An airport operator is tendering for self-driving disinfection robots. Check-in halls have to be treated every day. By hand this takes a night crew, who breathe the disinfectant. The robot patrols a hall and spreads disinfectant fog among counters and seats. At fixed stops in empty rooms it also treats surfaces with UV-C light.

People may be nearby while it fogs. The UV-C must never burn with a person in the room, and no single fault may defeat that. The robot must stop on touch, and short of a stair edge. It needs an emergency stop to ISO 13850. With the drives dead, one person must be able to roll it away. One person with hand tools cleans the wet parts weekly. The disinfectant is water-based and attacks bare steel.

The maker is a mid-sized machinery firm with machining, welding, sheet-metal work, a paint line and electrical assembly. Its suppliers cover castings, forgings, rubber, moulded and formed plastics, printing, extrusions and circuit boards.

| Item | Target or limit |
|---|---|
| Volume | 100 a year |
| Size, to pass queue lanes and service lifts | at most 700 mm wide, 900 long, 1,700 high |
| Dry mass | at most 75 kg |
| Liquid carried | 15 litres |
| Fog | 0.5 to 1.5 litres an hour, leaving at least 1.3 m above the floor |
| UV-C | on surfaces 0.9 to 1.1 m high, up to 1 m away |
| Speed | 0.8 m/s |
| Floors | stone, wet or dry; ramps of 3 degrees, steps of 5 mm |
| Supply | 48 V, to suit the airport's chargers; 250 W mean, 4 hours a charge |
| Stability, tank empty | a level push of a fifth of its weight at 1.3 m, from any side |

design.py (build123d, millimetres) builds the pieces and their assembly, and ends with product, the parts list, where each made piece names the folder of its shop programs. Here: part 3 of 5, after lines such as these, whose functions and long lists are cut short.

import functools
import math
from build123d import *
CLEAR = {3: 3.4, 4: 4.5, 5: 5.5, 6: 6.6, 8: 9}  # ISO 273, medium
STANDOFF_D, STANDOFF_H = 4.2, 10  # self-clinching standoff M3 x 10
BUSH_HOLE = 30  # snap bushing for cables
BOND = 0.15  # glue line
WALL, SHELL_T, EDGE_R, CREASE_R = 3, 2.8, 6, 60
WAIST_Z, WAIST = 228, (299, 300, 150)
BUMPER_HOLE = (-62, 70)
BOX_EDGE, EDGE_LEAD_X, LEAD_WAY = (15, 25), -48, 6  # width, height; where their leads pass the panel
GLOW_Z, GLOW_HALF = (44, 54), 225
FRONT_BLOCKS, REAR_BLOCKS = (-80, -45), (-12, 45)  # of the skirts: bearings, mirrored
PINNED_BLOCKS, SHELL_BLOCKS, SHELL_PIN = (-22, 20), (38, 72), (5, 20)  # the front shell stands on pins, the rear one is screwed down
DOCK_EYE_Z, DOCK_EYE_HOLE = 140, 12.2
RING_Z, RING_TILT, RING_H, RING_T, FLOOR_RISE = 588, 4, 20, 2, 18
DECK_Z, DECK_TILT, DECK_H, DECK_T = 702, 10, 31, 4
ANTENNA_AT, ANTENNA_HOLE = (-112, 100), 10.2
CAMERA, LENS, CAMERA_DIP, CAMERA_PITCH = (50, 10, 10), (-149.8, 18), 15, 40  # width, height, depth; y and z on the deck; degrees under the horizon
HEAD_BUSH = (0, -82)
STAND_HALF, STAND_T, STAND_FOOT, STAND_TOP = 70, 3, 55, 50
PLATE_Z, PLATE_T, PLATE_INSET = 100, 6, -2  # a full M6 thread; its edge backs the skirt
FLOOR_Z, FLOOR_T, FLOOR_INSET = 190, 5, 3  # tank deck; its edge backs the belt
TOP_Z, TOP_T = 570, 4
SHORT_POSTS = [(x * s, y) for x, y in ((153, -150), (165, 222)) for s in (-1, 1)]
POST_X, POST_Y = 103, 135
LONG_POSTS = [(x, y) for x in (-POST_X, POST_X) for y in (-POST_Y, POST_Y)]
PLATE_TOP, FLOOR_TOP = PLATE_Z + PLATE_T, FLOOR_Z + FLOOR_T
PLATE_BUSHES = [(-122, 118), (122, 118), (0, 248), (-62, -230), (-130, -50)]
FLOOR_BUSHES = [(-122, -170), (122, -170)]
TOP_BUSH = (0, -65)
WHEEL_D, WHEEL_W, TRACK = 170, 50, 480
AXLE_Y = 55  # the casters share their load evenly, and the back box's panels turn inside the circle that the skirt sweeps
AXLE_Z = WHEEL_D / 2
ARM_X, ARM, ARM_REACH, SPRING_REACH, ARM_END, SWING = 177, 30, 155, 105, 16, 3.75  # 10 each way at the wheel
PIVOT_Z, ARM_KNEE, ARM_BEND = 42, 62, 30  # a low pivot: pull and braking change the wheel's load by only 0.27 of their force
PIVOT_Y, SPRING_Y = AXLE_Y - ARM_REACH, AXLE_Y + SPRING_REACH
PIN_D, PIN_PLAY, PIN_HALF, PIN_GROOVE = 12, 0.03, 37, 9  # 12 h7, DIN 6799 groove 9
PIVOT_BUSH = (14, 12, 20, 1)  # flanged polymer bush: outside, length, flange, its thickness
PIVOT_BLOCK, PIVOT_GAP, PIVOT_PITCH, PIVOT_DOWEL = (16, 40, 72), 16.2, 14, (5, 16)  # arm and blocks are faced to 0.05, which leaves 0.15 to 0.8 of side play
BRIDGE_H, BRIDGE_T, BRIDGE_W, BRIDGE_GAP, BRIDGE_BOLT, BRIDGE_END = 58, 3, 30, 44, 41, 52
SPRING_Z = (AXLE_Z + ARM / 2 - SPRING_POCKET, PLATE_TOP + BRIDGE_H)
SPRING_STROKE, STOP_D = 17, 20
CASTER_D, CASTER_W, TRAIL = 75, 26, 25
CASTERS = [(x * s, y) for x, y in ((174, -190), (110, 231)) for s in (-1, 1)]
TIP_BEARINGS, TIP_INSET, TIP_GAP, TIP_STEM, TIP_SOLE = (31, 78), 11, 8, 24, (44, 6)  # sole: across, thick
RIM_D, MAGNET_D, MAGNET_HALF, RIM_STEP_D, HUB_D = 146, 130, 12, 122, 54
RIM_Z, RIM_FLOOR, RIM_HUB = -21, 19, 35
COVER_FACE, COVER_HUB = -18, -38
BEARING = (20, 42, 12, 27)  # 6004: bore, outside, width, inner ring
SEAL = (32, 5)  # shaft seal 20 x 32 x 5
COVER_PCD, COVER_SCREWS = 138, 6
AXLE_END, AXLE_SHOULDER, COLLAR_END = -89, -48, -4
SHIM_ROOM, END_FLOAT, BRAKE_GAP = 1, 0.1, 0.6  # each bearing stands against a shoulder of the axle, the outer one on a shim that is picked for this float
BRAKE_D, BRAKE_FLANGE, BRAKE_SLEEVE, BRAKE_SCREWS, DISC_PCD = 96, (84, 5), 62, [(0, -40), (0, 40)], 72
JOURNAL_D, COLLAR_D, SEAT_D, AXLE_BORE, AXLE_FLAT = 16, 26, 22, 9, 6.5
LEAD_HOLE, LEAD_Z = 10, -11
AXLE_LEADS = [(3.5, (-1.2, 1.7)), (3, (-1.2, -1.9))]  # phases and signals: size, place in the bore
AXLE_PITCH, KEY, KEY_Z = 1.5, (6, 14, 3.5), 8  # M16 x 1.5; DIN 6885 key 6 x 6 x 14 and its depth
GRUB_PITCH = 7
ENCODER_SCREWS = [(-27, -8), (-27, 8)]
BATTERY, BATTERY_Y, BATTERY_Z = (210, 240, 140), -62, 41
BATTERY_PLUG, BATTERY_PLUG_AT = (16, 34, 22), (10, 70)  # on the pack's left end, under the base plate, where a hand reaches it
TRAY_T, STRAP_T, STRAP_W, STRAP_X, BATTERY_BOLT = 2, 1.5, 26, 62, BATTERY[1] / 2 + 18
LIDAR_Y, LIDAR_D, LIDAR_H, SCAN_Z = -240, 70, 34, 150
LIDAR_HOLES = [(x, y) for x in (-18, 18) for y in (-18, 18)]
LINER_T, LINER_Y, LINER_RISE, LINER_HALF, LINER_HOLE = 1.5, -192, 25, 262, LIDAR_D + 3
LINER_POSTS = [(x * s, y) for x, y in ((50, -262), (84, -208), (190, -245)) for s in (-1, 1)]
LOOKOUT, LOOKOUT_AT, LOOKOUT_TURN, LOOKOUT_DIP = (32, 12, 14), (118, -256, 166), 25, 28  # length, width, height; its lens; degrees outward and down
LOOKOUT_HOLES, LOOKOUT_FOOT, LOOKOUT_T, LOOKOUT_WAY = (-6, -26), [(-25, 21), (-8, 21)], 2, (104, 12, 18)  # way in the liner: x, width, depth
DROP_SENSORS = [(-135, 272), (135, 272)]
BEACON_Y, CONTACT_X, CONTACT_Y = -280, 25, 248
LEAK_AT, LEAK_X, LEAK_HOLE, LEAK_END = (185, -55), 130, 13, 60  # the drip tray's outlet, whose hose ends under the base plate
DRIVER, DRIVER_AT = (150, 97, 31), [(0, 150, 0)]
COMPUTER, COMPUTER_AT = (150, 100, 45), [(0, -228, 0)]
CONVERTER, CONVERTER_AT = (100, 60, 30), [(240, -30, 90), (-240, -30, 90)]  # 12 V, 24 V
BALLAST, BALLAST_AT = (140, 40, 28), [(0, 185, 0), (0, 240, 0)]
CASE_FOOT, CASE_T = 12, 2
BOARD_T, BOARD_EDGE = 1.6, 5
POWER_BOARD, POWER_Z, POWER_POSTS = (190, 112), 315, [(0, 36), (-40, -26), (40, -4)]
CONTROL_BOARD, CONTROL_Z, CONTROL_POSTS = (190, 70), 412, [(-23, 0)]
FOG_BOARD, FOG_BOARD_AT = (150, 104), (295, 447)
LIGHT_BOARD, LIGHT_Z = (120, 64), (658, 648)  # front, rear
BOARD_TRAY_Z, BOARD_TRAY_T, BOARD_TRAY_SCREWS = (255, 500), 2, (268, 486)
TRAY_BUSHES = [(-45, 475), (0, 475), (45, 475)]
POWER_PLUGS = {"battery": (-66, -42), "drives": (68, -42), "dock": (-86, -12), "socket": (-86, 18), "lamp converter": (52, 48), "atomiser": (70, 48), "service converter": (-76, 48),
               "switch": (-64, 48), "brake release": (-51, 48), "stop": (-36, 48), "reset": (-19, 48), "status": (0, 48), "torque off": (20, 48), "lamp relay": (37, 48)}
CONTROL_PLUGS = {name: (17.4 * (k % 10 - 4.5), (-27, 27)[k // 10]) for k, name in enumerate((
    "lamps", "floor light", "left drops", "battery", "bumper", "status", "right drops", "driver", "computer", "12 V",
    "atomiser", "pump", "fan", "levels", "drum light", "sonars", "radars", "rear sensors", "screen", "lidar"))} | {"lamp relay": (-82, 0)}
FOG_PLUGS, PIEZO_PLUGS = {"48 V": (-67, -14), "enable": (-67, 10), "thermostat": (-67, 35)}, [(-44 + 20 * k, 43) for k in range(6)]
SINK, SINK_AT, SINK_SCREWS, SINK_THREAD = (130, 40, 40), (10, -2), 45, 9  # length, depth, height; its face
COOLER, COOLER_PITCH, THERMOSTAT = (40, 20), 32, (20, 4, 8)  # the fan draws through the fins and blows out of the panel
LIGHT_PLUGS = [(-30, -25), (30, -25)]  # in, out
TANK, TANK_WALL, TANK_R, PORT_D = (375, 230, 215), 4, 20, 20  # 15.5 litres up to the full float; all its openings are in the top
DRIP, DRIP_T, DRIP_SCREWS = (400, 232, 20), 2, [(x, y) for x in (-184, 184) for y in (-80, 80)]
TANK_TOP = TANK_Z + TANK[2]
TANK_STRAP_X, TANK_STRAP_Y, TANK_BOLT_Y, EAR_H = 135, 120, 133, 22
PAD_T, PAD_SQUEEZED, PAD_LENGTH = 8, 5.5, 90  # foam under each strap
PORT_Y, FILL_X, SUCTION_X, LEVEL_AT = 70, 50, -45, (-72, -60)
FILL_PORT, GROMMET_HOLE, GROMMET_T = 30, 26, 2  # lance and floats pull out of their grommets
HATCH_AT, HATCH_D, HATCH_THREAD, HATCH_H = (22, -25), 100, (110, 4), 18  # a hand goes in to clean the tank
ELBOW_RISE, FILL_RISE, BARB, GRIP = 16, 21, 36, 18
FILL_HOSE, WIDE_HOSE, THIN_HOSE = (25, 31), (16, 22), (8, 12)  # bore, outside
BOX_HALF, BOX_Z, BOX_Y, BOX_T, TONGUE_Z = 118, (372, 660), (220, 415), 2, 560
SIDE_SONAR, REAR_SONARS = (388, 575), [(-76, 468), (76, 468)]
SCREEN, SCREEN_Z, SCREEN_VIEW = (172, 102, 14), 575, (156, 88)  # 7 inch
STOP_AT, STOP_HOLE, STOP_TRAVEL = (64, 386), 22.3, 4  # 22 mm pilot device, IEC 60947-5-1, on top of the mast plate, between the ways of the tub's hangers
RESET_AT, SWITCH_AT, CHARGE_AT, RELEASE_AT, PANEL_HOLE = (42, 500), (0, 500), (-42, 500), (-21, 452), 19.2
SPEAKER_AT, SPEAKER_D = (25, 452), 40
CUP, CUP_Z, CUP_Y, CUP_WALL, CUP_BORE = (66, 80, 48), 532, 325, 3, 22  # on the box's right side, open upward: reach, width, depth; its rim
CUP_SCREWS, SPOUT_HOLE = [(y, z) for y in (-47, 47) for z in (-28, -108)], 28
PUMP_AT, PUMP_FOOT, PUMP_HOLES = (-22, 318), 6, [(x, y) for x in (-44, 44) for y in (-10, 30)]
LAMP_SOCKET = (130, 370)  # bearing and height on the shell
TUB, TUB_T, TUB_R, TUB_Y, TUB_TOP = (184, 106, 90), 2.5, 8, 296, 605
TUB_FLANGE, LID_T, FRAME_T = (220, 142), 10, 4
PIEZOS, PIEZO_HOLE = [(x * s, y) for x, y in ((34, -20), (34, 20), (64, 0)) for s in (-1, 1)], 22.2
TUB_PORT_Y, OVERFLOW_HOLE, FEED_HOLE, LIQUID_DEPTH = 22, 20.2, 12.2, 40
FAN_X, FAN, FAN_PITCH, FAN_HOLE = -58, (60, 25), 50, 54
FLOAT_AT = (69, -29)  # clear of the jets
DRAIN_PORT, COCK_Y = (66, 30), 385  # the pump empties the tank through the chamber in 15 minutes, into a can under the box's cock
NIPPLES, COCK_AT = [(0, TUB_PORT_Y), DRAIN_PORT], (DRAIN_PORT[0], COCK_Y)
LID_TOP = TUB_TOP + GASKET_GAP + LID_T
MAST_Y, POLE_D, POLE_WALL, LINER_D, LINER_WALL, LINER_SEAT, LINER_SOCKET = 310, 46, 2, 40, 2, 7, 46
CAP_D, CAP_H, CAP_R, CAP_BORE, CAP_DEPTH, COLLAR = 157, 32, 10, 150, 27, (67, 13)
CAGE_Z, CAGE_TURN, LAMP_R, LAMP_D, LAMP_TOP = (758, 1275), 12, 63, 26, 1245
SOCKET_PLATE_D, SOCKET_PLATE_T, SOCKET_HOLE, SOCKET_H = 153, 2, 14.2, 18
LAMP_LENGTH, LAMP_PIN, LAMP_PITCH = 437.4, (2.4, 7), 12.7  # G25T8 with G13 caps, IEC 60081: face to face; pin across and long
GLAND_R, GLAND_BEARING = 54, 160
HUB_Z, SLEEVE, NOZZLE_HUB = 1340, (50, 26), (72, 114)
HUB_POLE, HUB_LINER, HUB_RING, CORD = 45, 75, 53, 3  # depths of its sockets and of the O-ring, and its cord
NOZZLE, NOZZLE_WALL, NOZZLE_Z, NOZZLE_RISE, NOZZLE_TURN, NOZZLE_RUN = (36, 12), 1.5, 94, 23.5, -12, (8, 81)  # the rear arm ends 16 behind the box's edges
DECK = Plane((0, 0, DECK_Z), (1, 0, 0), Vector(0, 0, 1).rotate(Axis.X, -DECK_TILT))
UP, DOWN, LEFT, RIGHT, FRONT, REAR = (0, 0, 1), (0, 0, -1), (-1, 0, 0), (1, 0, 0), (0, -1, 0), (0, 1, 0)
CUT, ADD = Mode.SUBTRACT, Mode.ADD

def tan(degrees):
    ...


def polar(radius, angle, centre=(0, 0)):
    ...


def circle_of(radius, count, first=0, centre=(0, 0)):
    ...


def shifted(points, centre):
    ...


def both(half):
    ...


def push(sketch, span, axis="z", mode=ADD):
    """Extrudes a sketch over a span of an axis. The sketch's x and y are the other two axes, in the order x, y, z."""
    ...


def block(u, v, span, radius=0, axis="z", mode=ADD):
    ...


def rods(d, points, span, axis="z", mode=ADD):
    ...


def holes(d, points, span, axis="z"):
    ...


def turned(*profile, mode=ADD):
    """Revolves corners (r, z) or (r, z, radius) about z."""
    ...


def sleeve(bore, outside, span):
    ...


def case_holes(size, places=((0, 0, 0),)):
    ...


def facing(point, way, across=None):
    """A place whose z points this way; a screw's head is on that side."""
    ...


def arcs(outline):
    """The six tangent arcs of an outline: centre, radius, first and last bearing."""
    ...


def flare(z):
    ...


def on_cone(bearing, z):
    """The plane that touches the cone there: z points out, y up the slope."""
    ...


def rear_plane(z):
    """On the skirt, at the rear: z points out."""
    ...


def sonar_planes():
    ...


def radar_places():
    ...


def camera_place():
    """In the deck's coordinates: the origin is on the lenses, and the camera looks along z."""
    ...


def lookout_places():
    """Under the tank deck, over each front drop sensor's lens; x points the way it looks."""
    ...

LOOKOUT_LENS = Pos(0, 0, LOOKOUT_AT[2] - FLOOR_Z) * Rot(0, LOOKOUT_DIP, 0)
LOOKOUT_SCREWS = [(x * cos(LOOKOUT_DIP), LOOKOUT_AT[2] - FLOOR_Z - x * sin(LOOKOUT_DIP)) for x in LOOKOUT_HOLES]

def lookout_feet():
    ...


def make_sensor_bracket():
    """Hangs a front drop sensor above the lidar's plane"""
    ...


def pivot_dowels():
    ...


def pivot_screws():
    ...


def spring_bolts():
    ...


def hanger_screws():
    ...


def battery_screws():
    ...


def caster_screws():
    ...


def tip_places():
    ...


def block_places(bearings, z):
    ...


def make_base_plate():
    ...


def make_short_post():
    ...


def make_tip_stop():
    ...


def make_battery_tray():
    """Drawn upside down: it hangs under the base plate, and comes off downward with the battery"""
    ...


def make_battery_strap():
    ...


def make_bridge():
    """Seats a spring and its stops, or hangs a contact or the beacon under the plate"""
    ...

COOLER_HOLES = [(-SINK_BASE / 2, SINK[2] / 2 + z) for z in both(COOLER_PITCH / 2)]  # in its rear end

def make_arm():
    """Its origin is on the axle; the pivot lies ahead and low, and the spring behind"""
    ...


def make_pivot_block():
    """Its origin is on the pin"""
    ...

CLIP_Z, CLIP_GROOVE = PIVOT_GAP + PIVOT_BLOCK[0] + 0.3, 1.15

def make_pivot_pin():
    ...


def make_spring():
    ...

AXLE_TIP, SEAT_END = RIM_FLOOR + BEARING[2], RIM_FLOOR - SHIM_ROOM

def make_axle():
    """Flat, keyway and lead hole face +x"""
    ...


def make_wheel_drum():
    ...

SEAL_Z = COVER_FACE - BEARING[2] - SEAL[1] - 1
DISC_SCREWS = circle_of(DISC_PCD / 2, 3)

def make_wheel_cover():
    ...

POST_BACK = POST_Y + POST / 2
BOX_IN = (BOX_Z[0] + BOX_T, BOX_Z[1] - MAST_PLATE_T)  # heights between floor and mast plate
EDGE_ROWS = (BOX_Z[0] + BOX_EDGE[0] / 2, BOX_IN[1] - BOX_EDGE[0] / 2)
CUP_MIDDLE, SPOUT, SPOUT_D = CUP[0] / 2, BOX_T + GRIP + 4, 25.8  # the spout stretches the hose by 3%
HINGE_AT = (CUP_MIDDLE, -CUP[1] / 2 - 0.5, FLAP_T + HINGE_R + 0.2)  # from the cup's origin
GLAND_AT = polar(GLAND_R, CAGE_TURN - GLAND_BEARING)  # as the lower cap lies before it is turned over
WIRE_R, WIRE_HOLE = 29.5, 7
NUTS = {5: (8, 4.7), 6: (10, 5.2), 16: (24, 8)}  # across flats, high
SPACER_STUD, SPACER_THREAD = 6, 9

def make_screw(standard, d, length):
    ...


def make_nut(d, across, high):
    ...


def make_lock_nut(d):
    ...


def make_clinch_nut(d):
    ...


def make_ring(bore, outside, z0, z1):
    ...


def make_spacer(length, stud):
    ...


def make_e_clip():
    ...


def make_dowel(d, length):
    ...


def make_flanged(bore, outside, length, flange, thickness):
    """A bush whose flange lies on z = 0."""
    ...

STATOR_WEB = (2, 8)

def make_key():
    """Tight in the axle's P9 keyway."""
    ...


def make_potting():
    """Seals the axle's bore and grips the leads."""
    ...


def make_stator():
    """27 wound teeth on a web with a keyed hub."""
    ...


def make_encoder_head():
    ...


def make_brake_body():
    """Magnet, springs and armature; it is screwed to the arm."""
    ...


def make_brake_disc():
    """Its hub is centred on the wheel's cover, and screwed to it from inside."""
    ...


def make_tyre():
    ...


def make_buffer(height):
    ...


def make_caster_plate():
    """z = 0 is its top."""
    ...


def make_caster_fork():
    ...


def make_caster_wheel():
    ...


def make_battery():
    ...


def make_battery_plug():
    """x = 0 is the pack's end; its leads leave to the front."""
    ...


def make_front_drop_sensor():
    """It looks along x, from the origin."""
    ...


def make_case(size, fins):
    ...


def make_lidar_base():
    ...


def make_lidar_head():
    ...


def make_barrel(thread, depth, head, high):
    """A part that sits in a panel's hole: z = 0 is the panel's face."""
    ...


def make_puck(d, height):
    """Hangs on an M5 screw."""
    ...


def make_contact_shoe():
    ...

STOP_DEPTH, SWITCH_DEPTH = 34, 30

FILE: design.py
LAMP_FOOT, LAMP_PINS, LAMP_CAP = LAMP_TOP - LAMP_LENGTH, [(0, y) for y in both(LAMP_PITCH / 2)], 1
HOLDER_TAIL, HOLDER_D, PLUNGER_D = 16, 19, 17


@functools.cache
def make_lamp():
    """z = 0 is the face of its lower cap."""
    with BuildPart() as part:
        turned((0, LAMP_CAP), (LAMP_D / 2, LAMP_CAP, 1.5), (LAMP_D / 2, LAMP_LENGTH - LAMP_CAP, 1.5), (0, LAMP_LENGTH - LAMP_CAP))
    return part.part


@functools.cache
def make_lamp_pin():
    """The end of a G13 cap, with its two pins."""
    with BuildPart() as part:
        rods(LAMP_D - 4, [(0, 0)], (-LAMP_CAP, 0))
        rods(LAMP_PIN[0], LAMP_PINS, (0, LAMP_PIN[1]))
    return part.part


@functools.cache
def make_lamp_holder(d, high, pins):
    """The lower one is a column as wide as its lamp, which keeps the contacts high above the wet plate."""
    with BuildPart() as part:
        turned((0, -HOLDER_TAIL), (7, -HOLDER_TAIL), (7, 0), (d / 2, 0), (d / 2, high, 0.5), (0, high))
        if pins:
            holes(LAMP_PIN[0], LAMP_PINS, (high - LAMP_PIN[1] - 0.5, high))
        else:
            holes(PLUNGER_D, [(0, 0)], (high - 3, high))
    return part.part


@functools.cache
def make_holder_plunger():
    """It gives by 10, so that the lamp comes out of the lower holder."""
    end = CAGE_Z[1] - LAMP_TOP
    with BuildPart() as part:
        rods(PLUNGER_D, [(0, 0)], (SOCKET_H - 3, end))
        holes(LAMP_PIN[0], LAMP_PINS, (end - LAMP_PIN[1] - 0.5, end))
    return part.part


# ---------------------------------------------------------------- bought pieces: liquid and air

HOSE_Z = TANK_TOP + ELBOW_RISE
PUMP_TOP = HOSE_Z + 12
TUB_FLOOR = TUB_TOP - TUB[2]
NECK, NUT_H = 12, 5  # of the parts in the tub's floor
GROMMET_H = TANK_WALL + GROMMET_T + 2
LANCE_END, FLOAT_END, FLOAT_FULL = TANK[2] + GROMMET_T - TANK_WALL - 3, TANK[2] - 30, 32
COCK_OUT, COCK_IN = 16, BOX_T + NECK + GRIP + 2  # from the box's floor to the plug, and to the end of the barb
COCK = facing((*COCK_AT, BOX_Z[0] - COCK_OUT), DOWN, REAR)
LEAK_WALL = DRIP_T + FLOOR_T
LEAK_START = Vector(*LEAK_AT, FLOOR_Z - NUT_H - 3)


@functools.cache
def make_elbow(barb, dip, rise=ELBOW_RISE, port=PORT_D):
    """It sits on the tank at z = 0; its barb points along y."""
    bore, r, stub = barb - 3, port / 2, GROMMET_H if dip else TANK_WALL
    with BuildPart() as part:
        turned((0, -stub), (r, -stub), (r, 0), (r + 7, 0), (r + 7, 3), (r, 3), (r, rise + r + 1, 3), (0, rise + r + 1))
        rods(barb, [(0, rise)], (0, BARB), "y")
        if dip:
            rods(10, [(0, 0)], (-dip, -stub))
            rods(18, [(0, 0)], (-dip, 25 - dip))  # strainer
        holes(bore, [(0, 0)], (-dip or -stub, rise + bore / 2 + 0.5))
        holes(bore - 0.5, [(0, rise)], (0, BARB), "y")
    return part.part


@functools.cache
def make_tank_neck():
    outside = HATCH_THREAD[0] / 2
    with BuildPart() as part:
        turned((HATCH_D / 2 - 3, -TANK_WALL), (HATCH_D / 2, -TANK_WALL), (HATCH_D / 2, 0), (outside + 5, 0), (outside + 5, 3), (outside, 3), (outside, HATCH_H), (HATCH_D / 2 - 3, HATCH_H))
    return part.part


@functools.cache
def make_tank_cap():
    inside = HATCH_THREAD[0] / 2
    with BuildPart() as part:
        turned((inside, 5), (inside + 4, 5), (inside + 4, HATCH_H + 3, 2), (0, HATCH_H + 3), (0, HATCH_H), (inside, HATCH_H))
    return part.part


BUNG_TAB = (16, 3, 30)


@functools.cache
def make_bung():
    """0.5 over its bore, with a tab to pull and an eye for the tether."""
    width, thick, high = BUNG_TAB
    with BuildPart() as part:
        turned((0, -6), (CUP_BORE / 2 - 0.5, -6), (CUP_BORE / 2 + 0.25, -4), (CUP_BORE / 2 + 0.25, 0), (CUP_BORE / 2 + 4, 0), (CUP_BORE / 2 + 4, 3), (0, 3))
        block(both(width / 2), (0, high), both(thick / 2), 5, "y")
        rods(thick + 3, [(0, high - 6)], both(width / 2 - 1), "x")  # bead for the fingers
        holes(3, [(0, high / 2)], both(thick), "y")
    return part.part


@functools.cache
def make_strap_pad():
    with BuildPart() as part:
        block(both(STRAP_W / 2), both(PAD_LENGTH / 2), (0, PAD_T))
    return part.part


@functools.cache
def make_level_switch(length, stub=TANK_WALL, full=None):
    """A float at the stem's end, and in the tank a second one that tells when it is full."""
    with BuildPart() as part:
        turned((0, -length), (4, -length), (4, -stub), (PORT_D / 2, -stub), (PORT_D / 2, 0), (14, 0), (14, 4), (0, 4))
        for depth in (length, full) if full else (length,):
            rods(18, [(0, 0)], (3 - depth, 19 - depth))
    return part.part


@functools.cache
def make_drain_cock():
    """z = 0 is on its plug, and the spout points along z."""
    seat, neck, end = -COCK_OUT, -COCK_OUT - BOX_T - NECK, -COCK_OUT - COCK_IN
    with BuildPart() as part:
        turned((5, 26), (8, 26), (8, 13), (12, 13), (12, -13), (13, -13), (13, seat), (10, seat), (10, neck), (THIN_HOSE[0] / 2, neck), (THIN_HOSE[0] / 2, end), (3, end), (3, seat), (5, seat + 2))
        holes(16, [(0, 0)], (-8.5, 13), "x")
    return part.part


@functools.cache
def make_drain_plug():
    """Shut as drawn."""
    with BuildPart() as part:
        rods(15.96, [(0, 0)], (-8.4, 15), "x")
        block((15, 20), both(13), both(2.5))
        holes(10, [(0, 0)], both(9), "y")
    return part.part


def hose(size, *path, radius=0):
    with BuildPart() as part:
        with BuildLine() as line:
            FilletPolyline(*path, radius=radius) if radius else Polyline(*path)
        with BuildSketch(Plane(path[0], z_dir=Vector(path[1]) - Vector(path[0]))):
            Circle(size[1] / 2)
            Circle(size[0] / 2, mode=CUT)
        sweep(path=line.line)
    return part.part


HOSE_START = PORT_Y + BARB - GRIP
OVERFLOW_END, FEED_END = TUB_FLOOR - TUB_T - NECK - GRIP - 2, TUB_FLOOR - TUB_T - NECK - GRIP - 2
DRAIN_START = Vector(DRAIN_PORT[0], TUB_Y + DRAIN_PORT[1], FEED_END + GRIP)
CUP_END, PUMP_FRONT = BOX_HALF - SPOUT, PUMP_AT[1] - 20


@functools.cache
def make_fill_hose():
    return hose(FILL_HOSE, (0, 0, 0), (0, CUP_Y - HOSE_START, 0), (CUP_END + GRIP - FILL_X, CUP_Y - HOSE_START, 0), radius=CUP_END - FILL_X - 1)


@functools.cache
def make_return_hose():
    run = TUB_Y - TUB_PORT_Y - HOSE_START
    return hose(WIDE_HOSE, (0, 0, 0), (0, run, 0), (0, run, OVERFLOW_END + GRIP - HOSE_Z), radius=OVERFLOW_END - HOSE_Z - 1)


@functools.cache
def make_drain_hose():
    """From the chamber's floor over the fill hose, and down onto the cock."""
    run, barb = COCK_Y - TUB_Y - DRAIN_PORT[1], BOX_Z[0] + COCK_IN - DRAIN_START.Z
    return hose(THIN_HOSE, (0, 0, 0), (0, 0, -2 * GRIP - 1), (0, run, barb + GRIP + 5), (0, run, barb - GRIP), radius=30)


@functools.cache
def make_leak_hose():
    x, knee = LEAK_X - LEAK_AT[0], -GRIP - 14
    return hose(THIN_HOSE, (0, 0, 0), (0, 0, knee), (x, 0, knee - 22), (x, 0, LEAK_END - LEAK_START.Z), radius=18)


@functools.cache
def make_leak_nipple():
    """z = 0 is the floor of the drip tray."""
    neck, r = -LEAK_WALL - NUT_H - 1, THIN_HOSE[0] / 2
    with BuildPart() as part:
        turned((r - 1, neck - GRIP - 2), (r, neck - GRIP - 2), (r, neck), (6, neck), (6, 0), (9, 0), (9, 1), (r - 1, 1))
    return part.part


@functools.cache
def make_suction_hose():
    return hose(THIN_HOSE, (0, 0, 0), (0, PUMP_FRONT - 2 - HOSE_START, 0))


@functools.cache
def make_feed_hose():
    return hose(THIN_HOSE, (0, 0, 0), (0, 0, FEED_END + GRIP - PUMP_TOP - 2))


@functools.cache
def make_hose_clip(d):
    with BuildPart() as part:
        sleeve(d, d + 1.6, both(3.5))
        for y in both(2):
            block((d / 2 + 0.3, d / 2 + 4), (y - 0.4, y + 0.4), both(3.5))
    return part.part


@functools.cache
def make_pump():
    """z = 0 is under its foot. The inlet faces the front, the outlet up."""
    inlet, top = (SUCTION_X - PUMP_AT[0], HOSE_Z - BOX_IN[0]), PUMP_TOP - BOX_IN[0]
    outlet, front = (-PUMP_AT[0], TUB_Y + TUB_PORT_Y - PUMP_AT[1]), PUMP_FRONT - PUMP_AT[1]
    with BuildPart() as part:
        block(both(50), (-17, 37), (0, PUMP_FOOT), 4)
        block(both(36), (PUMP_FOOT, top), both(20), 6, "y")
        rods(38, [(0, 28)], (20, 62), "y")
        rods(THIN_HOSE[0], [inlet], (front - GRIP - 2, front), "y")
        rods(THIN_HOSE[0], [outlet], (top, top + GRIP + 2))
        holes(5, [inlet], (front - GRIP - 2, 3), "y")
        holes(5, [outlet], (inlet[1] - 3, top + GRIP + 2))
        holes(4.5, [(outlet[1], inlet[1])], (inlet[0], outlet[0]), "x")
        holes(4, PUMP_HOLES, (0, PUMP_FOOT))
    return part.part


@functools.cache
def make_piezo():
    """A 20 disc in its seal and holder; z = 0 is the tub's floor."""
    with BuildPart() as part:
        turned((0, -TUB_T - NECK), (11, -TUB_T - NECK), (11, 0), (14, 0), (14, 4), (10, 4), (10, 2), (0, 2))
    return part.part


@functools.cache
def make_bulkhead(thread, barb, rise):
    neck, end = -TUB_T - NECK, FEED_END - TUB_FLOOR
    with BuildPart() as part:
        turned((barb / 2 - 1.5, end), (barb / 2, end), (barb / 2, neck), (thread / 2, neck), (thread / 2, 0), (thread / 2 + 3, 0), (thread / 2 + 3, 3), (barb / 2, 3), (barb / 2, rise), (barb / 2 - 1.5, rise))
    return part.part


@functools.cache
def make_fan(size, pitch, screw):
    side, high = size
    with BuildPart() as part:
        block(both(side / 2), both(side / 2), (0, high), 4)
        holes(side - 3, [(0, 0)], (0, high))
        rods(0.45 * side, [(0, 0)], (0, high - 2))
        with BuildSketch() as vanes, PolarLocations(side / 3, 7):
            Rectangle(side / 3, 1.5, rotation=15)
        push(vanes.sketch, (0, high - 4))
        holes(CLEAR[screw], [(x, y) for x in both(pitch / 2) for y in both(pitch / 2)], (0, high))
    return part.part


@functools.cache
def make_o_ring():
    with BuildPart() as part:
        Torus((LINER_D + CORD) / 2, CORD / 2)
    return part.part


# ---------------------------------------------------------------- assembly

PLACED, STANDARD, THREADED = {}, {}, {}
SIDES, SIDE_NAMES = (-1, 1), ("left", "right")
CASTER_NAMES = ("front left", "front right", "rear left", "rear right")


def copies(name, piece, *places):
    PLACED[name] = places
    return [place * piece for place in places]


def standard(name, size, piece, places):
    STANDARD[name] = size
    return copies(name, piece, *places)


def screws(name, kind, d, length, places):
    return standard(name, f"{kind} M{d}x{length}", make_screw(kind, d, length), places)


def standoffs(name, places):
    return standard(name, f"STANDOFF M3x{STANDOFF_H}", make_ring(3, STANDOFF_D, 0, STANDOFF_H), places)


def clinch_nuts(name, d, places):
    return standard(name, f"CLINCH M{d}", make_clinch_nut(d), places)


def dowels(name, size, places):
    return standard(name, f"ISO2338 {size[0]}x{size[1]}", make_dowel(*size), places)


def thread(male, d, pitch, start, end, at=(0, 0)):
    return {"male": male, "d": d, "pitch": pitch, "from": [*at, start], "to": [*at, end]}


def spacers(name, length, places, stud=SPACER_STUD):
    THREADED[name] = {"bought": f"hexagon spacer M4 x {length:g} + {stud}, male-female", "material": "stainless steel 303", "finish": "stainless steel",
                      "threads": [thread(True, 4, 0.7, 0, -stud), thread(False, 4, 0.7, length, length - SPACER_THREAD)]}
    return copies(name, make_spacer(length, stud), *places)


def panel_nuts(name, d, pitch, places):
    THREADED[name] = {"bought": f"plastic lock nut M{d}x{pitch}", "material": "PA6", "finish": "grey plastic", "threads": [thread(False, d, pitch, 0, NUT_H)]}
    return copies(name, make_nut(d, d + 4, NUT_H), *places)


def on_top(points, z, base=Location()):
    return [base * Pos(x, y, z) for x, y in points]


def beneath(points, z, base=Location()):
    return [base * Pos(x, y, z) * Rot(180, 0, 0) for x, y in points]


def upright(points, y, way):
    """Places at (x, z) on a face that looks to the front or the rear."""
    return [facing((x, y, z), way, RIGHT) for x, z in points]


def behind(places, depth):
    return [at * Pos(0, 0, -depth) * Rot(180, 0, 0) for at in places]


def grubs(places, tip, length, base):
    return [base * facing((*polar(tip + length, a), z), (*polar(1, a), 0), UP) for a, z in places]


HERE = Location()
WHEELS = [facing((s * TRACK / 2, AXLE_Y, AXLE_Z), (s, 0, 0), UP) for s in SIDES]
PIVOTS = [Pos(s * ARM_X, PIVOT_Y, PIVOT_Z) for s in SIDES]
SPRINGS = [(s * ARM_X, SPRING_Y) for s in SIDES]
BRIDGES = on_top(SPRINGS, PLATE_TOP) + beneath(SPRINGS + [(0, BEACON_Y)], PLATE_Z) + [at * Rot(0, 0, 90) for at in beneath([(x, CONTACT_Y) for x in both(CONTACT_X)], PLATE_Z)]
CROWNS = [at * Pos(0, 0, BRIDGE_H + BRIDGE_T) for at in BRIDGES]
SCREWED, PINNED = block_places(FRONT_BLOCKS + REAR_BLOCKS, PLATE_TOP) + block_places(SHELL_BLOCKS, FLOOR_TOP), block_places(PINNED_BLOCKS, FLOOR_TOP)
BLOCKS = SCREWED + PINNED
PACK_PLUG = Pos(-BATTERY[0] / 2, *BATTERY_PLUG_AT)
LOOKOUTS = [at * LOOKOUT_LENS for at in lookout_places()]
DOCK_EYE = rear_plane(DOCK_EYE_Z).location
STRAPS = [Pos(x, 0) * Rot(0, 0, a) for x in both(TANK_STRAP_X) for a in (0, 180)]
TRAY_Y = -POST_BACK - BOARD_TRAY_T
BOARD_Y = -POST_BACK - STANDOFF_H
POWER, CONTROL = upright([(0, POWER_Z), (0, CONTROL_Z)], BOARD_Y, FRONT)
LIGHTS = [facing((0, way[1] * (STANDOFF_H - STAND_T / 2), z), way, (-way[1], 0, 0)) for z, way in zip(LIGHT_Z, (FRONT, REAR))]
ATOMISER = facing((STANDOFF_H - BOX_HALF, *FOG_BOARD_AT), RIGHT, REAR)
SINK_FOOT = ATOMISER * Pos(*SINK_AT, BOARD_T)
COOLER_AT = SINK_FOOT * facing((SINK[0] / 2, COOLER_HOLES[0][0] - COOLER_PITCH / 2, SINK[2] / 2), RIGHT)
CUT_OUT = SINK_FOOT * Pos(0, 0, SINK[2] - THERMOSTAT[2])
HEAD = DECK.location
EYE = HEAD * camera_place()
WATCHERS = [HEAD * Pos(0, 0, DECK_T) * at for at in radar_places()]
SONARS = [plane.location for plane in sonar_planes()] + [facing((s * BOX_HALF, *SIDE_SONAR), (s, 0, 0)) for s in SIDES] + upright(REAR_SONARS, BOX_Y[1], REAR)
SOCKET = on_cone(*LAMP_SOCKET).location
TUB_AT = Pos(0, TUB_Y)
STOP = Pos(*STOP_AT, BOX_Z[1])
RESET, SWITCH, CHARGE, RELEASE = upright([RESET_AT, SWITCH_AT, CHARGE_AT, RELEASE_AT], BOX_Y[1], REAR)
CUP_AT = Pos(BOX_HALF, CUP_Y, CUP_Z)
CUP_FIXINGS = [CUP_AT * facing((0, *at), RIGHT) for at in CUP_SCREWS]
HINGE, BUNG = CUP_AT * Pos(*HINGE_AT), CUP_AT * Pos(CUP_MIDDLE, 0, -CUP[2])
FLAP = CUP_AT * Pos(*HINGE_AT[:2])
CAGE = Pos(0, MAST_Y) * Rot(0, 0, CAGE_TURN)
CAPS = [CAGE * Pos(0, 0, CAGE_Z[0]) * Rot(180, 0, 0), CAGE * Pos(0, 0, CAGE_Z[1])]
LAMPS = circle_of(LAMP_R, 4)
HUB = Pos(0, MAST_Y, HUB_Z) * Rot(0, 0, NOZZLE_TURN)
GLAND = CAPS[0] * Pos(*GLAND_AT, CAP_H)
POINTER_Z = RING_Z - 15.5
CLIP = GRIP / 2


# Each lead ends in a keyed plug and is tied to the posts and plates every 150; plugs and ties are left out

BEND = 3.8  # bend radius, in diameters
RUN_Y, UNDER_DECK, UNDER_LINER, UNDER_HOSE, OVER_TRAY, BOX_RUN = -208, 175, 119, 124, 520, 459
LANES = [(0, 0), *circle_of(9, 8)]  # side by side in a bush


def lead(d, *points, finish="black rubber", bodies=()):
    """A cable through corners, which are rounded; bodies names what carries each point, if not the frame."""
    points, bodies = [Vector(p) for p in points], [*bodies, *["frame"] * len(points)]
    ways = [(b - a).normalized() for a, b in zip(points, points[1:])]
    through = [(bodies[0], points[0], ways[0])]
    for body, corner, u, v in zip(bodies[1:], points[1:], ways, ways[1:]):
        back = BEND * d * tan(u.get_angle(v) / 2)
        through += [(body, corner - u * back, u), (body, corner + v * back, v)]
    through.append((bodies[len(ways)], points[-1], ways[-1]))
    return {"d": d, "finish": finish, "through": [[body, [round(c, 2) for c in p], [round(c, 3) for c in way]] for body, p, way in through]}


def within(place, *points):
    return [(place * Pos(*p)).position for p in points]


def plug(place, at, rise=BOARD_Y - RUN_Y, aside=0):
    return within(place, (at[0] + aside, at[1], BOARD_T), (at[0] + aside, at[1], rise))


def power(name, aside=0):
    return plug(POWER, POWER_PLUGS[name], aside=aside)


def control(name, aside=0):
    return plug(CONTROL, CONTROL_PLUGS[name], aside=aside)


def lane(bush, k):
    return shifted([LANES[k]], bush)[0]


def down(side, k, z, d=3):
    """From the boards through the tank deck; a thick lead swings wider."""
    (x, y), (out, level) = lane(FLOOR_BUSHES[side > 0], k), (120, 262) if d > 5 else (84, 268)
    return [(side * out + LANES[k][0] / 2, RUN_Y, level), (x, y, 228), (x, y, z)]


def alongside(side, k, y, d=3):
    """Down, and under the deck past the battery."""
    way = down(side, k, UNDER_DECK, d)
    return [*way, (way[-1][0], y, UNDER_DECK)]


def rearward(bush, k):
    """From the boards through their tray."""
    x, z = lane(TRAY_BUSHES[bush], k)
    return [(x, RUN_Y, z), (x, -POST_Y + 30, z)]


def upward(k):
    """Over the tray and through the top plate."""
    x, y = lane(TOP_BUSH, k)
    return [(3 * LANES[k][0], RUN_Y, OVER_TRAY), (x, y, OVER_TRAY), (x, y, TOP_Z + 30)]


def to_deck(k, height, *points):
    return [*upward(k), *within(HEAD, (*lane(HEAD_BUSH, k), -30), (*lane(HEAD_BUSH, k), height), *[(*p, height) for p in points])]


def skirt_y(x, z, inset):
    (_, centre), radius, *_ = arcs(WAIST)[0]
    return centre - math.sqrt((radius + flare(z) - inset) ** 2 - x ** 2)


def under_front(k, z):
    """Under the liner, and through the base plate behind the bumper."""
    x, y = lane(PLATE_BUSHES[3], k)
    return [(-112, y, UNDER_LINER), (x, y, UNDER_LINER), (x, y, z)]


def from_computer(side, y, z, out=97):
    return [(side * COMPUTER[0] / 2, COMPUTER_AT[0][1] + y, FLOOR_TOP + z), (side * out, COMPUTER_AT[0][1] + y, FLOOR_TOP + z)]


def to_converter(k, aside):
    x, y, _ = CONVERTER_AT[k]
    return [(x + aside, -150, FLOOR_TOP + 18), (x + aside, y - CONVERTER[0] / 2, FLOOR_TOP + 18)]


def wheel_cables():
    """Phases to the stator, signals to the encoder, and the brake's lead: a slack loop under the plate, then through the axle or under the arm."""
    out = []
    for s, side, wheel, bush in zip(SIDES, SIDE_NAMES, WHEELS, PLATE_BUSHES):
        ends = [within(wheel, (*bore, AXLE_END - 22), *[(*p, LEAD_Z + 2) for p in (bore, (out_to, bore[1]), *inside)])
                for (_, bore), out_to, inside in zip(AXLE_LEADS, (36, 27), ([], [(27, -26), (-27, -26), (-27, -12)]))]
        brake = [Vector(s * (TRACK / 2 + x), AXLE_Y + 20, 55) for x in (AXLE_END, AXLE_SHOULDER)]
        for d, end, k in zip([d for d, _ in AXLE_LEADS] + [3], [*ends, brake], (0, -7, 7)):
            x, row, level = bush[0] + s * k, DRIVER_AT[0][1] + 2 * k + 14, PLATE_TOP + 22
            frame = [(s * DRIVER[0] / 2, row, level), (x, row, level), (x, bush[1], level), (x, bush[1], 50), (s * (TRACK / 2 + AXLE_END - 22), AXLE_Y + 30 + k, 50)]
            out.append(lead(d, *frame, *end, bodies=["frame"] * len(frame) + [f"{side} arm"] * len(end)))
    return out

def base_cables():
    glow_z, out = sum(GLOW_Z) / 2, []
    for d, start, k, through, up, colour in ((6, power("battery"), 3, 7, -4, "red"), (3, control("battery"), 5, 3, 6, "blue")):
        (x, y), (end_x, end_y, z) = lane(PLATE_BUSHES[4], through), within(PACK_PLUG, (-BATTERY_PLUG[0] / 2, -BATTERY_PLUG[1] / 2, up))[0]
        out.append(lead(d, *start, *alongside(-1, k, -100, d), (x, y, 145), (x, y, z), (end_x, end_y - 12, z), (end_x, end_y, z), finish=f"{colour} rubber"))
    for d, start, k, x, colour in ((6, power("drives"), 3, 40, "red"), (4, control("driver"), 2, 25, "black"), (4, power("torque off"), 4, 12, "yellow")):
        out.append(lead(d, *start, *alongside(1, k, 10, d), (116, 76, UNDER_HOSE), (x, 76, UNDER_HOSE), (x, DRIVER_AT[0][1] - DRIVER[1] / 2, UNDER_HOSE), finish=f"{colour} rubber"))
    for s, side, sensor, lookout, k in zip(SIDES, SIDE_NAMES, DROP_SENSORS, LOOKOUTS, (6, 1)):
        back = within(lookout, (-LOOKOUT[0], 0, -2))[0]
        out += [lead(3, *control(f"{side} drops", 3), *alongside(s, k, 235), (*sensor, UNDER_DECK), (*sensor, PLATE_TOP + 3)),
                lead(3, *control(f"{side} drops", -3), *down(s, 0, UNDER_DECK), (s * (LOOKOUT_WAY[0] + 1), LINER_Y, UNDER_DECK + 1), (s * LOOKOUT_WAY[0], LINER_Y - 18, back.Z), back)]
    eth = lane(FLOOR_BUSHES[1], 7)
    out += [lead(4, *from_computer(1, -10, 22, eth[0]), (*eth, FLOOR_TOP + 22), (*eth, UNDER_LINER - 4), (100, LIDAR_Y, UNDER_LINER - 4), (LIDAR_D / 2, LIDAR_Y, UNDER_LINER - 4), finish="blue rubber"),
            lead(3, *control("lidar"), *down(1, 6, UNDER_LINER + 4), (100, LIDAR_Y, UNDER_LINER + 4), (LIDAR_D / 2, LIDAR_Y, UNDER_LINER + 4), finish="yellow rubber"),
            lead(3, *control("bumper", -3), *down(-1, 7, UNDER_LINER), *under_front(0, BUMPER_HOLE[1]), (BUMPER_HOLE[0], skirt_y(*BUMPER_HOLE, -BOND), BUMPER_HOLE[1])),
            lead(3, *control("bumper", 3), *alongside(1, 8, 200), (60, 240, UNDER_HOSE), (*lane(PLATE_BUSHES[2], 3), UNDER_HOSE), (*lane(PLATE_BUSHES[2], 3), BUMPER_HOLE[1]),
                 rear_plane(BUMPER_HOLE[1]).offset(BOND).origin),
            lead(3, *control("rear sensors", -3), *alongside(1, 5, 225), (70, 250, DOCK_EYE_Z), *within(DOCK_EYE, (0, 0, -60), (0, 0, -20))),
            lead(3, *control("floor light", -1), *down(-1, 8, UNDER_LINER), *under_front(5, glow_z), (-70, skirt_y(70, glow_z, WALL + 4), glow_z)),
            lead(3, *control("floor light", 1), *down(-1, 1, UNDER_LINER), *under_front(1, 35), (-35, BEACON_Y, 35), (-17, BEACON_Y, 35))]
    for s, k, colour in zip(SIDES, (4, 2), ("red", "black")):
        y = PLATE_BUSHES[2][1] - 4 * s
        out.append(lead(3, *power("dock", 2 * s), *alongside(-1, k, y), (-55, y, UNDER_HOSE), (-3 * s, y, UNDER_HOSE), (-3 * s, y, 35), (s * (CONTACT_X - 14), CONTACT_Y, 35), finish=f"{colour} rubber"))
    return out


def deck_cables():
    level, (x, y, _), end = FLOOR_TOP + 18, CONVERTER_AT[1], -BALLAST[0] / 2
    out = [lead(5, *power("service converter"), (135, RUN_Y, 330), *to_converter(0, 8), finish="red rubber"),
           lead(5, *control("12 V"), (135, RUN_Y, 345), *to_converter(0, -8), finish="yellow rubber"),
           lead(5, *power("lamp converter"), (-135, RUN_Y, 330), *to_converter(1, -8), finish="red rubber"),
           lead(3, *control("lamps"), (-135, RUN_Y, 345), *to_converter(1, 8)),
           lead(4, *power("status"), *reversed(control("status"))),
           lead(2.5, *power("lamp relay"), *reversed(control("lamp relay")), finish="yellow rubber"),
           lead(5, *control("computer"), (96, RUN_Y, 330), (96, RUN_Y, 262), *reversed(from_computer(1, 25, 25)))]
    for s, (_, row, _) in zip(SIDES, BALLAST_AT):
        out += [lead(4, (x - 8 * s, y + CONVERTER[0] / 2, level), (x - 8 * s, 110, level), (-130, row - 8, level), (end, row - 8, level), finish="red rubber"),
                lead(4, (end, row + 8, level), (-110, row + 8, level), *within(SOCKET, (3 * s, 0, -45), (3 * s, 0, -20)), finish="white rubber")]
    return out


def box_cables():
    inner, riser, screen = BOX_Y[1] - SWITCH_DEPTH, TUB_Y + TUB_FLANGE[1] / 2 + 10, BOX_Y[1] - BOX_T - SCREEN[2]
    mouth, over_lid = POST_BACK + 50, LID_TOP + 18

    def to_panel(x, at):
        return [(x, mouth, BOX_RUN), (x, riser - 45, BOX_RUN), (at[0], inner - 16, at[1]), (at[0], inner, at[1])]

    def edge(k, aside, y):
        return [(EDGE_LEAD_X + aside, at, EDGE_ROWS[k]) for at in (BOX_Y[1], y)]

    def sonar(k, aside=0, out=20):
        return within(SONARS[k], (aside, 0, -14 - out), (aside, 0, -14))

    out = [lead(3, *power("switch"), *rearward(1, 4), *to_panel(-20, SWITCH_AT), finish="red rubber"),
           lead(5, *power("socket"), (-75, RUN_Y, 420), *rearward(0, 1), *to_panel(CHARGE_AT[0], CHARGE_AT), finish="red rubber"),
           lead(5, *power("stop"), *rearward(2, 0), (49, mouth, BOX_RUN), (49, riser, BOX_RUN), (49, riser, 540), (*STOP_AT, 590), (*STOP_AT, BOX_Z[1] - STOP_DEPTH), finish="yellow rubber"),
           lead(3, *power("reset"), *rearward(1, 0), *to_panel(RESET_AT[0], RESET_AT)),
           lead(3, *power("brake release"), *rearward(1, 7), *to_panel(-15, RELEASE_AT), finish="red rubber"),
           # the two edges of the box hang on one chain
           lead(2.5, *control("bumper"), *rearward(1, 3), (-37, mouth, BOX_RUN), (-37, riser - 30, BOX_RUN), (EDGE_LEAD_X, riser, BOX_RUN - 20), *reversed(edge(0, -1.4, riser))),
           lead(2.5, *edge(0, 1.4, riser + 5), (EDGE_LEAD_X - 6, riser, BOX_RUN), (EDGE_LEAD_X - 6, riser, SCREEN_Z), *reversed(edge(1, 0, riser))),
           lead(5, *power("atomiser"), *rearward(0, 7), (-60, mouth - 35, 450), (-68, mouth - 5, 433), *reversed(plug(ATOMISER, FOG_PLUGS["48 V"], 34)), finish="red rubber"),
           lead(3, *control("atomiser"), *rearward(0, 4), (-74, mouth - 35, 462), *reversed(plug(ATOMISER, FOG_PLUGS["enable"], 28))),
           lead(2, *plug(ATOMISER, FOG_PLUGS["thermostat"], 33), *within(CUT_OUT, (-30, 8, 0), (-THERMOSTAT[0] / 2, THERMOSTAT[1] / 2, 0)), finish="white rubber"),
           lead(3, *control("pump"), *rearward(0, 8), (-32, mouth, BOX_RUN - 6), (-32, PUMP_AT[1] + 20, BOX_RUN - 6), (PUMP_AT[0] - 6, PUMP_AT[1] + 42, BOX_RUN - 6), (PUMP_AT[0] - 6, PUMP_AT[1] + 42, BOX_IN[0] + 46)),
           lead(2.5, *control("fan", -2), *rearward(0, 0), (-54, mouth, BOX_RUN), (-58, riser - 25, BOX_RUN), *[p + Vector(0, 0, z) for p in within(COOLER_AT, (0, 0, COOLER[1] / 2)) for z in (BOX_RUN - p.Z, COOLER[0] / 2)]),
           lead(3, *control("fan", 2), *rearward(1, 5), (-26, mouth, BOX_RUN), (-26, riser, BOX_RUN), (-26, riser, over_lid), (FAN_X + 12, TUB_Y + 50, over_lid), (FAN_X + 12, TUB_Y + FAN[0] / 2, over_lid)),
           lead(3, *control("levels", -2), *rearward(0, 5), (*LEVEL_AT, lane(TRAY_BUSHES[0], 5)[1]), (*LEVEL_AT, TANK_TOP + GROMMET_T + 4)),
           lead(3, *control("levels", 2), *rearward(1, 1), (22, mouth, BOX_RUN + 5), (20, riser, BOX_RUN + 5), (20, riser, over_lid), (48, TUB_Y + 40, over_lid), *within(Pos(0, TUB_Y), (*FLOAT_AT, over_lid), (*FLOAT_AT, LID_TOP + 4))),
           lead(4, *control("screen"), *rearward(2, 5), (28, mouth, BOX_RUN), (28, riser, BOX_RUN), (28, riser, SCREEN_Z - 30), (28, screen, SCREEN_Z - 30), finish="yellow rubber"),
           lead(4, *from_computer(1, 38, 35, 91), (91, RUN_Y + 12, 400), (70, RUN_Y, 440), *rearward(2, 2), (56, mouth, BOX_RUN), (56, riser, BOX_RUN), (56, riser, SCREEN_Z - 20), (56, screen, SCREEN_Z - 20)),
           lead(3, *from_computer(1, 46, 25, 95), (95, RUN_Y + 20, 280), (95, RUN_Y + 20, 400), (78, RUN_Y, 440), *rearward(2, 7), (35, mouth, BOX_RUN), (35, riser - 20, BOX_RUN),
                (SPEAKER_AT[0], riser, SPEAKER_AT[1]), (SPEAKER_AT[0], screen, SPEAKER_AT[1])),
           # the four sonars of the box hang on one chain
           lead(3, *control("rear sensors", 3), *rearward(2, 1), (82, mouth, BOX_RUN), (84, SIDE_SONAR[0] - 30, BOX_RUN), *sonar(3, 3, 14)),
           lead(3, *reversed(sonar(3, -3, 14)), *sonar(5, 3)),
           lead(3, *reversed(sonar(5, -3, 28)), *sonar(4, 3, 28)),
           lead(3, *reversed(sonar(4, -3)), *sonar(2, 0, 14))]
    tail = TUB_FLOOR - TUB_T - NECK
    for at, (x, y), way in zip(PIEZO_PLUGS, [PIEZOS[k] for k in (1, 0, 4, 5, 2, 3)], (-44, None, None, 2, None, 42)):
        start = plug(ATOMISER, at, 22)
        level = start[0].Z
        past = [(-16, TUB_Y + way, level), (16, TUB_Y + way, level)] if way else []
        out.append(lead(2.5, *start, *past, (x, TUB_Y + y, level), (x, TUB_Y + y, tail), finish="white rubber"))
    return out


def head_cables():
    link = [(STAND_HALF + 14, y, sum(LIGHT_Z) / 2 + LIGHT_PLUGS[1][1]) for y in both(30)]
    front_in = plug(LIGHTS[0], LIGHT_PLUGS[0], 22)

    def radar(k, aside):
        return within(WATCHERS[k], (-22, aside, 12), (-4, aside, 12))

    out = [lead(3, *control("drum light"), *upward(0), *reversed(front_in), finish="white rubber"),
           lead(3, *plug(LIGHTS[0], LIGHT_PLUGS[1], 22), *link, *reversed(plug(LIGHTS[1], LIGHT_PLUGS[0], 22)), finish="white rubber"),
           lead(3.5, *from_computer(-1, 38, 35, 91), (-91, RUN_Y + 12, 400), (-80, RUN_Y, 470), *to_deck(7, 23), *within(EYE, (0, 0, -CAMERA[2] - 5), (0, 0, -CAMERA[2]))),
           lead(3, *from_computer(-1, 26, 35, 94), (-94, RUN_Y + 4, 280), (-94, RUN_Y + 4, 400), (-86, RUN_Y, 470), *to_deck(3, 21, (-20, 90), (ANTENNA_AT[0] + 5, ANTENNA_AT[1]))),
           *[lead(3, *control("sonars", 3 * s), *to_deck(k, 16), *within(sonar, (0, 0, -34), (0, 0, -14))) for s, sonar, k in zip((1, -1), SONARS, (8, 6))],
           # the radars' contacts are in series
           lead(3, *control("radars"), *to_deck(1, 16, (60, -84)), *radar(0, -5))]
    for k, past in enumerate(([(50, 60)], [], [(-50, 60)])):
        out.append(lead(3, *reversed(radar(k, 5)), *within(HEAD, *[(*p, 16) for p in past]), *radar(k + 1, -5)))
    return out


def lamp_cables():
    """One cable from the shell's socket to the cage; in the cage, a wire to each holder."""
    gland, side = within(GLAND, (0, 0, -4), (0, 0, 46)), -BOX_HALF - 14
    out = [lead(6, *within(SOCKET, (0, 20, 20), (0, 60, 20)), (side - 12, 280, 540), (side, 300, BOX_Z[1] + 12), *reversed(gland))]
    first = (CAGE_TURN - GLAND_BEARING) % 360
    for k, bearing in enumerate((90, 180, 270, 360)):
        sense = 1 if bearing > first else -1
        for upper, z in ((False, 11), (True, 19)):
            last = bearing - sense * 16
            steps = math.ceil(abs(last - first) / 35)
            start = shifted([polar(1.5, 90 * k + 45 * upper)], GLAND_AT)[0]
            ring = [(*start, CAP_H - 4), (*start, z), *[(*polar(50, first + (last - first) * (n + 1) / steps), z) for n in range(steps)]]
            if upper:
                rest = within(CAPS[0], (*polar(WIRE_R, bearing), z)) + within(CAPS[1], (*polar(WIRE_R, -bearing), 12), (*polar(LAMP_R - 7, -bearing), 12))
            else:
                rest = within(CAPS[0], (*polar(LAMP_R - 4, bearing - sense * 5.5), z))
            out.append(lead(1.8, *within(CAPS[0], *ring), *rest, finish="white rubber"))
    return out


def cables():
    tether = lead(1.5, *within(BUNG, (0, BUNG_TAB[1] / 2, BUNG_TAB[2] / 2), (0, 20, BUNG_TAB[2] / 2), (-22, 20, 8), (-22, CUP[1] / 2 - CUP_WALL, 8)), finish="blue rubber")
    return wheel_cables() + base_cables() + deck_cables() + box_cables() + head_cables() + lamp_cables() + [tether]


if __name__ == "__main__":
    assembly = Compound(children=[
        *copies("Base plate", make_base_plate(), Pos(0, 0, PLATE_Z)),  # Base plate
        *copies("Cable bush", make_flanged(26, BUSH_HOLE, 9.5, 34, 1.5), *on_top(PLATE_BUSHES, PLATE_TOP), *on_top(FLOOR_BUSHES, FLOOR_TOP), *upright(TRAY_BUSHES, TRAY_Y, FRONT), Pos(*TOP_BUSH, TOP_Z + TOP_T), HEAD * Pos(*HEAD_BUSH, DECK_T)),  # Cable bush
        *copies("Drop sensor", make_barrel(12, PLATE_T + 3, 16, 26), *beneath(DROP_SENSORS, PLATE_Z)),  # Drop sensor
        *copies("Sensor bracket", make_sensor_bracket(), *lookout_places()),  # Sensor bracket
        *copies("Front drop sensor", make_front_drop_sensor(), *LOOKOUTS),  # Front drop sensor
        *screws("Sensor screw", "ISO4762", 3, 12, [at * p for at in lookout_places() for p in upright(LOOKOUT_SCREWS, LOOKOUT[1] / 2 + LOOKOUT_T, REAR)]),  # Sensor screw
        *screws("Sensor bracket screw", "ISO7380", 4, 6, beneath(lookout_feet(), FLOOR_Z - LOOKOUT_T)),  # Sensor bracket screw
        *copies("Lidar base", make_lidar_base(), Pos(0, LIDAR_Y, PLATE_TOP)),  # Lidar base
        *copies("Lidar head", make_lidar_head(), Pos(0, LIDAR_Y, PLATE_TOP)),  # Lidar head
        *screws("Lidar screw", "ISO4762", 3, 12, beneath(shifted(LIDAR_HOLES, (0, LIDAR_Y)), PLATE_Z)),  # Lidar screw
        *copies("Caster plate", make_caster_plate(), *on_top(CASTERS, PLATE_Z)),  # Caster plate
        *copies("Caster fork", make_caster_fork(), *on_top(CASTERS, PLATE_Z)),  # Caster fork
        *copies("Caster wheel", make_caster_wheel(), *[facing((x, y - TRAIL, CASTER_D / 2), RIGHT) for x, y in CASTERS]),  # Caster wheel
        *screws("Caster screw", "ISO7380", 6, 10, beneath(caster_screws(), PLATE_Z - 3)),  # Caster screw
        *copies("Tip stop", make_tip_stop(), *on_top(tip_places(), TIP_GAP)),  # Tip stop
        *screws("Tip stop screw", "ISO4762", 8, 20, on_top(tip_places(), PLATE_TOP)),  # Tip stop screw

        *copies("Axle", make_axle(), *WHEELS),  # Axle
        *copies("Lead bush", make_flanged(LEAD_HOLE - 1, LEAD_HOLE, 9.5, LEAD_HOLE + 2, 1), *[at * facing((COLLAR_D / 2, 0, LEAD_Z), RIGHT) for at in WHEELS]),  # Lead bush
        *copies("Potting", make_potting(), *WHEELS),  # Potting
        *copies("Stator key", make_key(), *WHEELS),  # Stator key
        *copies("Stator", make_stator(), *WHEELS),  # Stator
        *copies("Encoder head", make_encoder_head(), *WHEELS),  # Encoder head
        *screws("Encoder screw", "ISO4762", 3, 12, [p for at in WHEELS for p in on_top(ENCODER_SCREWS, STATOR_WEB[1], at)]),  # Encoder screw
        *copies("Wheel cover", make_wheel_cover(), *WHEELS),  # Wheel cover
        *copies("Shaft seal", make_ring(BEARING[0], SEAL[0], SEAL_Z, SEAL_Z + SEAL[1]), *WHEELS),  # Shaft seal
        *copies("Encoder ring", make_ring(46, 62, COVER_FACE, COVER_FACE + 3), *WHEELS),  # Encoder ring
        *standard("Bearing inner ring", "BEARING 6004", make_ring(BEARING[0], BEARING[3], 0, BEARING[2]), [at * Pos(0, 0, z) for at in WHEELS for z in (COVER_FACE - BEARING[2], RIM_FLOOR)]),  # Bearing inner ring
        *standard("Bearing outer ring", "BEARING 6004", make_ring(BEARING[3] + 0.1, BEARING[1], 0, BEARING[2]), [at * Pos(0, 0, z) for at in WHEELS for z in (COVER_FACE - BEARING[2], RIM_FLOOR)]),  # Bearing outer ring
        *copies("Bearing shim", make_ring(BEARING[0] + 0.1, COLLAR_D, SEAT_END, RIM_FLOOR - END_FLOAT), *WHEELS),  # Bearing shim
        *copies("Wheel drum", make_wheel_drum(), *WHEELS),  # Wheel drum
        *copies("Magnet ring", make_ring(116.4, MAGNET_D - 0.1, -MAGNET_HALF, MAGNET_HALF), *WHEELS),  # Magnet ring
        *copies("Tyre", make_tyre(), *WHEELS),  # Tyre
        *screws("Cover screw", "ISO7380", 4, 12, [p for at in WHEELS for p in beneath(circle_of(COVER_PCD / 2, COVER_SCREWS), -WHEEL_W / 2, at)]),  # Cover screw
        *copies("Brake body", make_brake_body(), *WHEELS),  # Brake body
        *copies("Brake disc", make_brake_disc(), *WHEELS),  # Brake disc
        *screws("Disc screw", "ISO7380", 4, 10, [p for at in WHEELS for p in on_top(DISC_SCREWS, COVER_FACE, at)]),  # Disc screw
        *screws("Brake screw", "ISO4762", 5, 40, [p for at in WHEELS for p in beneath(BRAKE_SCREWS, AXLE_SHOULDER - ARM, at)]),  # Brake screw
        *copies("Arm", make_arm(), *[Pos(s * ARM_X, AXLE_Y, AXLE_Z) for s in SIDES]),  # Arm
        *standard("Axle nut", f"ISO4035 M{JOURNAL_D}x{AXLE_PITCH}", make_nut(JOURNAL_D, *NUTS[JOURNAL_D]), [p for at in WHEELS for p in beneath([(0, 0)], AXLE_SHOULDER - ARM, at)]),  # Axle nut
        *screws("Axle set screw", "ISO4026", 6, 8, on_top([(s * ARM_X + u, AXLE_Y) for s in SIDES for u in both(GRUB_PITCH)], AXLE_Z + AXLE_FLAT + 8)),  # Axle set screw
        *copies("Pivot bush", make_flanged(PIN_D + 0.02, *PIVOT_BUSH), *[at * facing((s * ARM / 2, 0, 0), (s, 0, 0)) for at in PIVOTS for s in SIDES]),  # Pivot bush
        *copies("Pivot block", make_pivot_block(), *[at * Pos(s * (PIVOT_GAP + PIVOT_BLOCK[0] / 2), 0, 0) for at in PIVOTS for s in SIDES]),  # Pivot block
        *copies("Pivot pin", make_pivot_pin(), *[at * Rot(0, 90, 0) for at in PIVOTS]),  # Pivot pin
        *standard("Pin clip", f"DIN6799 {PIN_GROOVE}", make_e_clip(), [at * facing((s * CLIP_Z, 0, 0), (s, 0, 0)) for at in PIVOTS for s in SIDES]),  # Pin clip
        *dowels("Pivot dowel", PIVOT_DOWEL, beneath(pivot_dowels(), PLATE_TOP)),  # Pivot dowel
        *screws("Pivot screw", "ISO4762", 6, 80, beneath(pivot_screws(), PLATE_Z - PIVOT_BLOCK[2])),  # Pivot screw
        *copies("Spring", make_spring(), *on_top(SPRINGS, SPRING_Z[0])),  # Spring
        *copies("Bridge", make_bridge(), *BRIDGES),  # Bridge
        *copies("Bump stop", make_buffer(SPRING_Z[1] - SPRING_Z[0] - SPRING_STROKE), *behind(CROWNS[:2], BRIDGE_T)),  # Bump stop
        *copies("Droop stop", make_buffer(AXLE_Z - ARM / 2 - SPRING_STROKE - PLATE_Z + BRIDGE_H), *behind(CROWNS[2:4], BRIDGE_T)),  # Droop stop
        *copies("Beacon", make_puck(34, 11), CROWNS[4]),  # Beacon
        *copies("Contact body", make_puck(28, 9), *CROWNS[5:]),  # Contact body
        *copies("Contact shoe", make_contact_shoe(), *[at * Pos(0, 0, 9) for at in CROWNS[5:]]),  # Contact shoe
        *screws("Crown screw", "ISO7380", 5, 8, CROWNS[:4] + behind(CROWNS[4:], BRIDGE_T)),  # Crown screw
        *screws("Bridge bolt", "ISO4762", 6, 20, on_top(spring_bolts(), PLATE_TOP + BRIDGE_T)),  # Bridge bolt
        *standard("Bridge nut", "ISO7040 M6", make_lock_nut(6), beneath(spring_bolts(), PLATE_Z - BRIDGE_T)),  # Bridge nut
        *screws("Hanger screw", "ISO7380", 6, 10, beneath(hanger_screws(), PLATE_Z - BRIDGE_T)),  # Hanger screw

        *copies("Battery tray", make_battery_tray(), *beneath([(0, BATTERY_Y)], PLATE_Z)),  # Battery tray
        *copies("Battery", make_battery(), Pos(0, BATTERY_Y, BATTERY_Z)),  # Battery
        *copies("Battery plug", make_battery_plug(), PACK_PLUG),  # Battery plug
        *copies("Battery strap", make_battery_strap(), *on_top([(x, BATTERY_Y) for x in both(STRAP_X)], PLATE_TOP)),  # Battery strap
        *screws("Battery screw", "ISO4762", 6, 20, on_top(battery_screws(), PLATE_TOP + TRAY_T)),  # Battery screw
        *standard("Battery nut", "ISO7040 M6", make_lock_nut(6), beneath(battery_screws(), PLATE_Z - TRAY_T)),  # Battery nut
        *copies("Motor driver", make_case(DRIVER, 6), Pos(*DRIVER_AT[0][:2], PLATE_TOP)),  # Motor driver
        *screws("Driver screw", "ISO4762", 4, 8, on_top(case_holes(DRIVER, DRIVER_AT), PLATE_TOP + CASE_T)),  # Driver screw
        *copies("Short post", make_short_post(), *on_top(SHORT_POSTS, PLATE_TOP)),  # Short post
        *screws("Post screw", "ISO4762", 8, 20, beneath(SHORT_POSTS, PLATE_Z) + beneath(LONG_POSTS, FLOOR_Z) + on_top(SHORT_POSTS, FLOOR_TOP) + on_top(LONG_POSTS, TOP_Z + TOP_T)),  # Post screw
        *spacers("Liner spacer", LINER_RISE, on_top(LINER_POSTS, PLATE_TOP)),  # Liner spacer
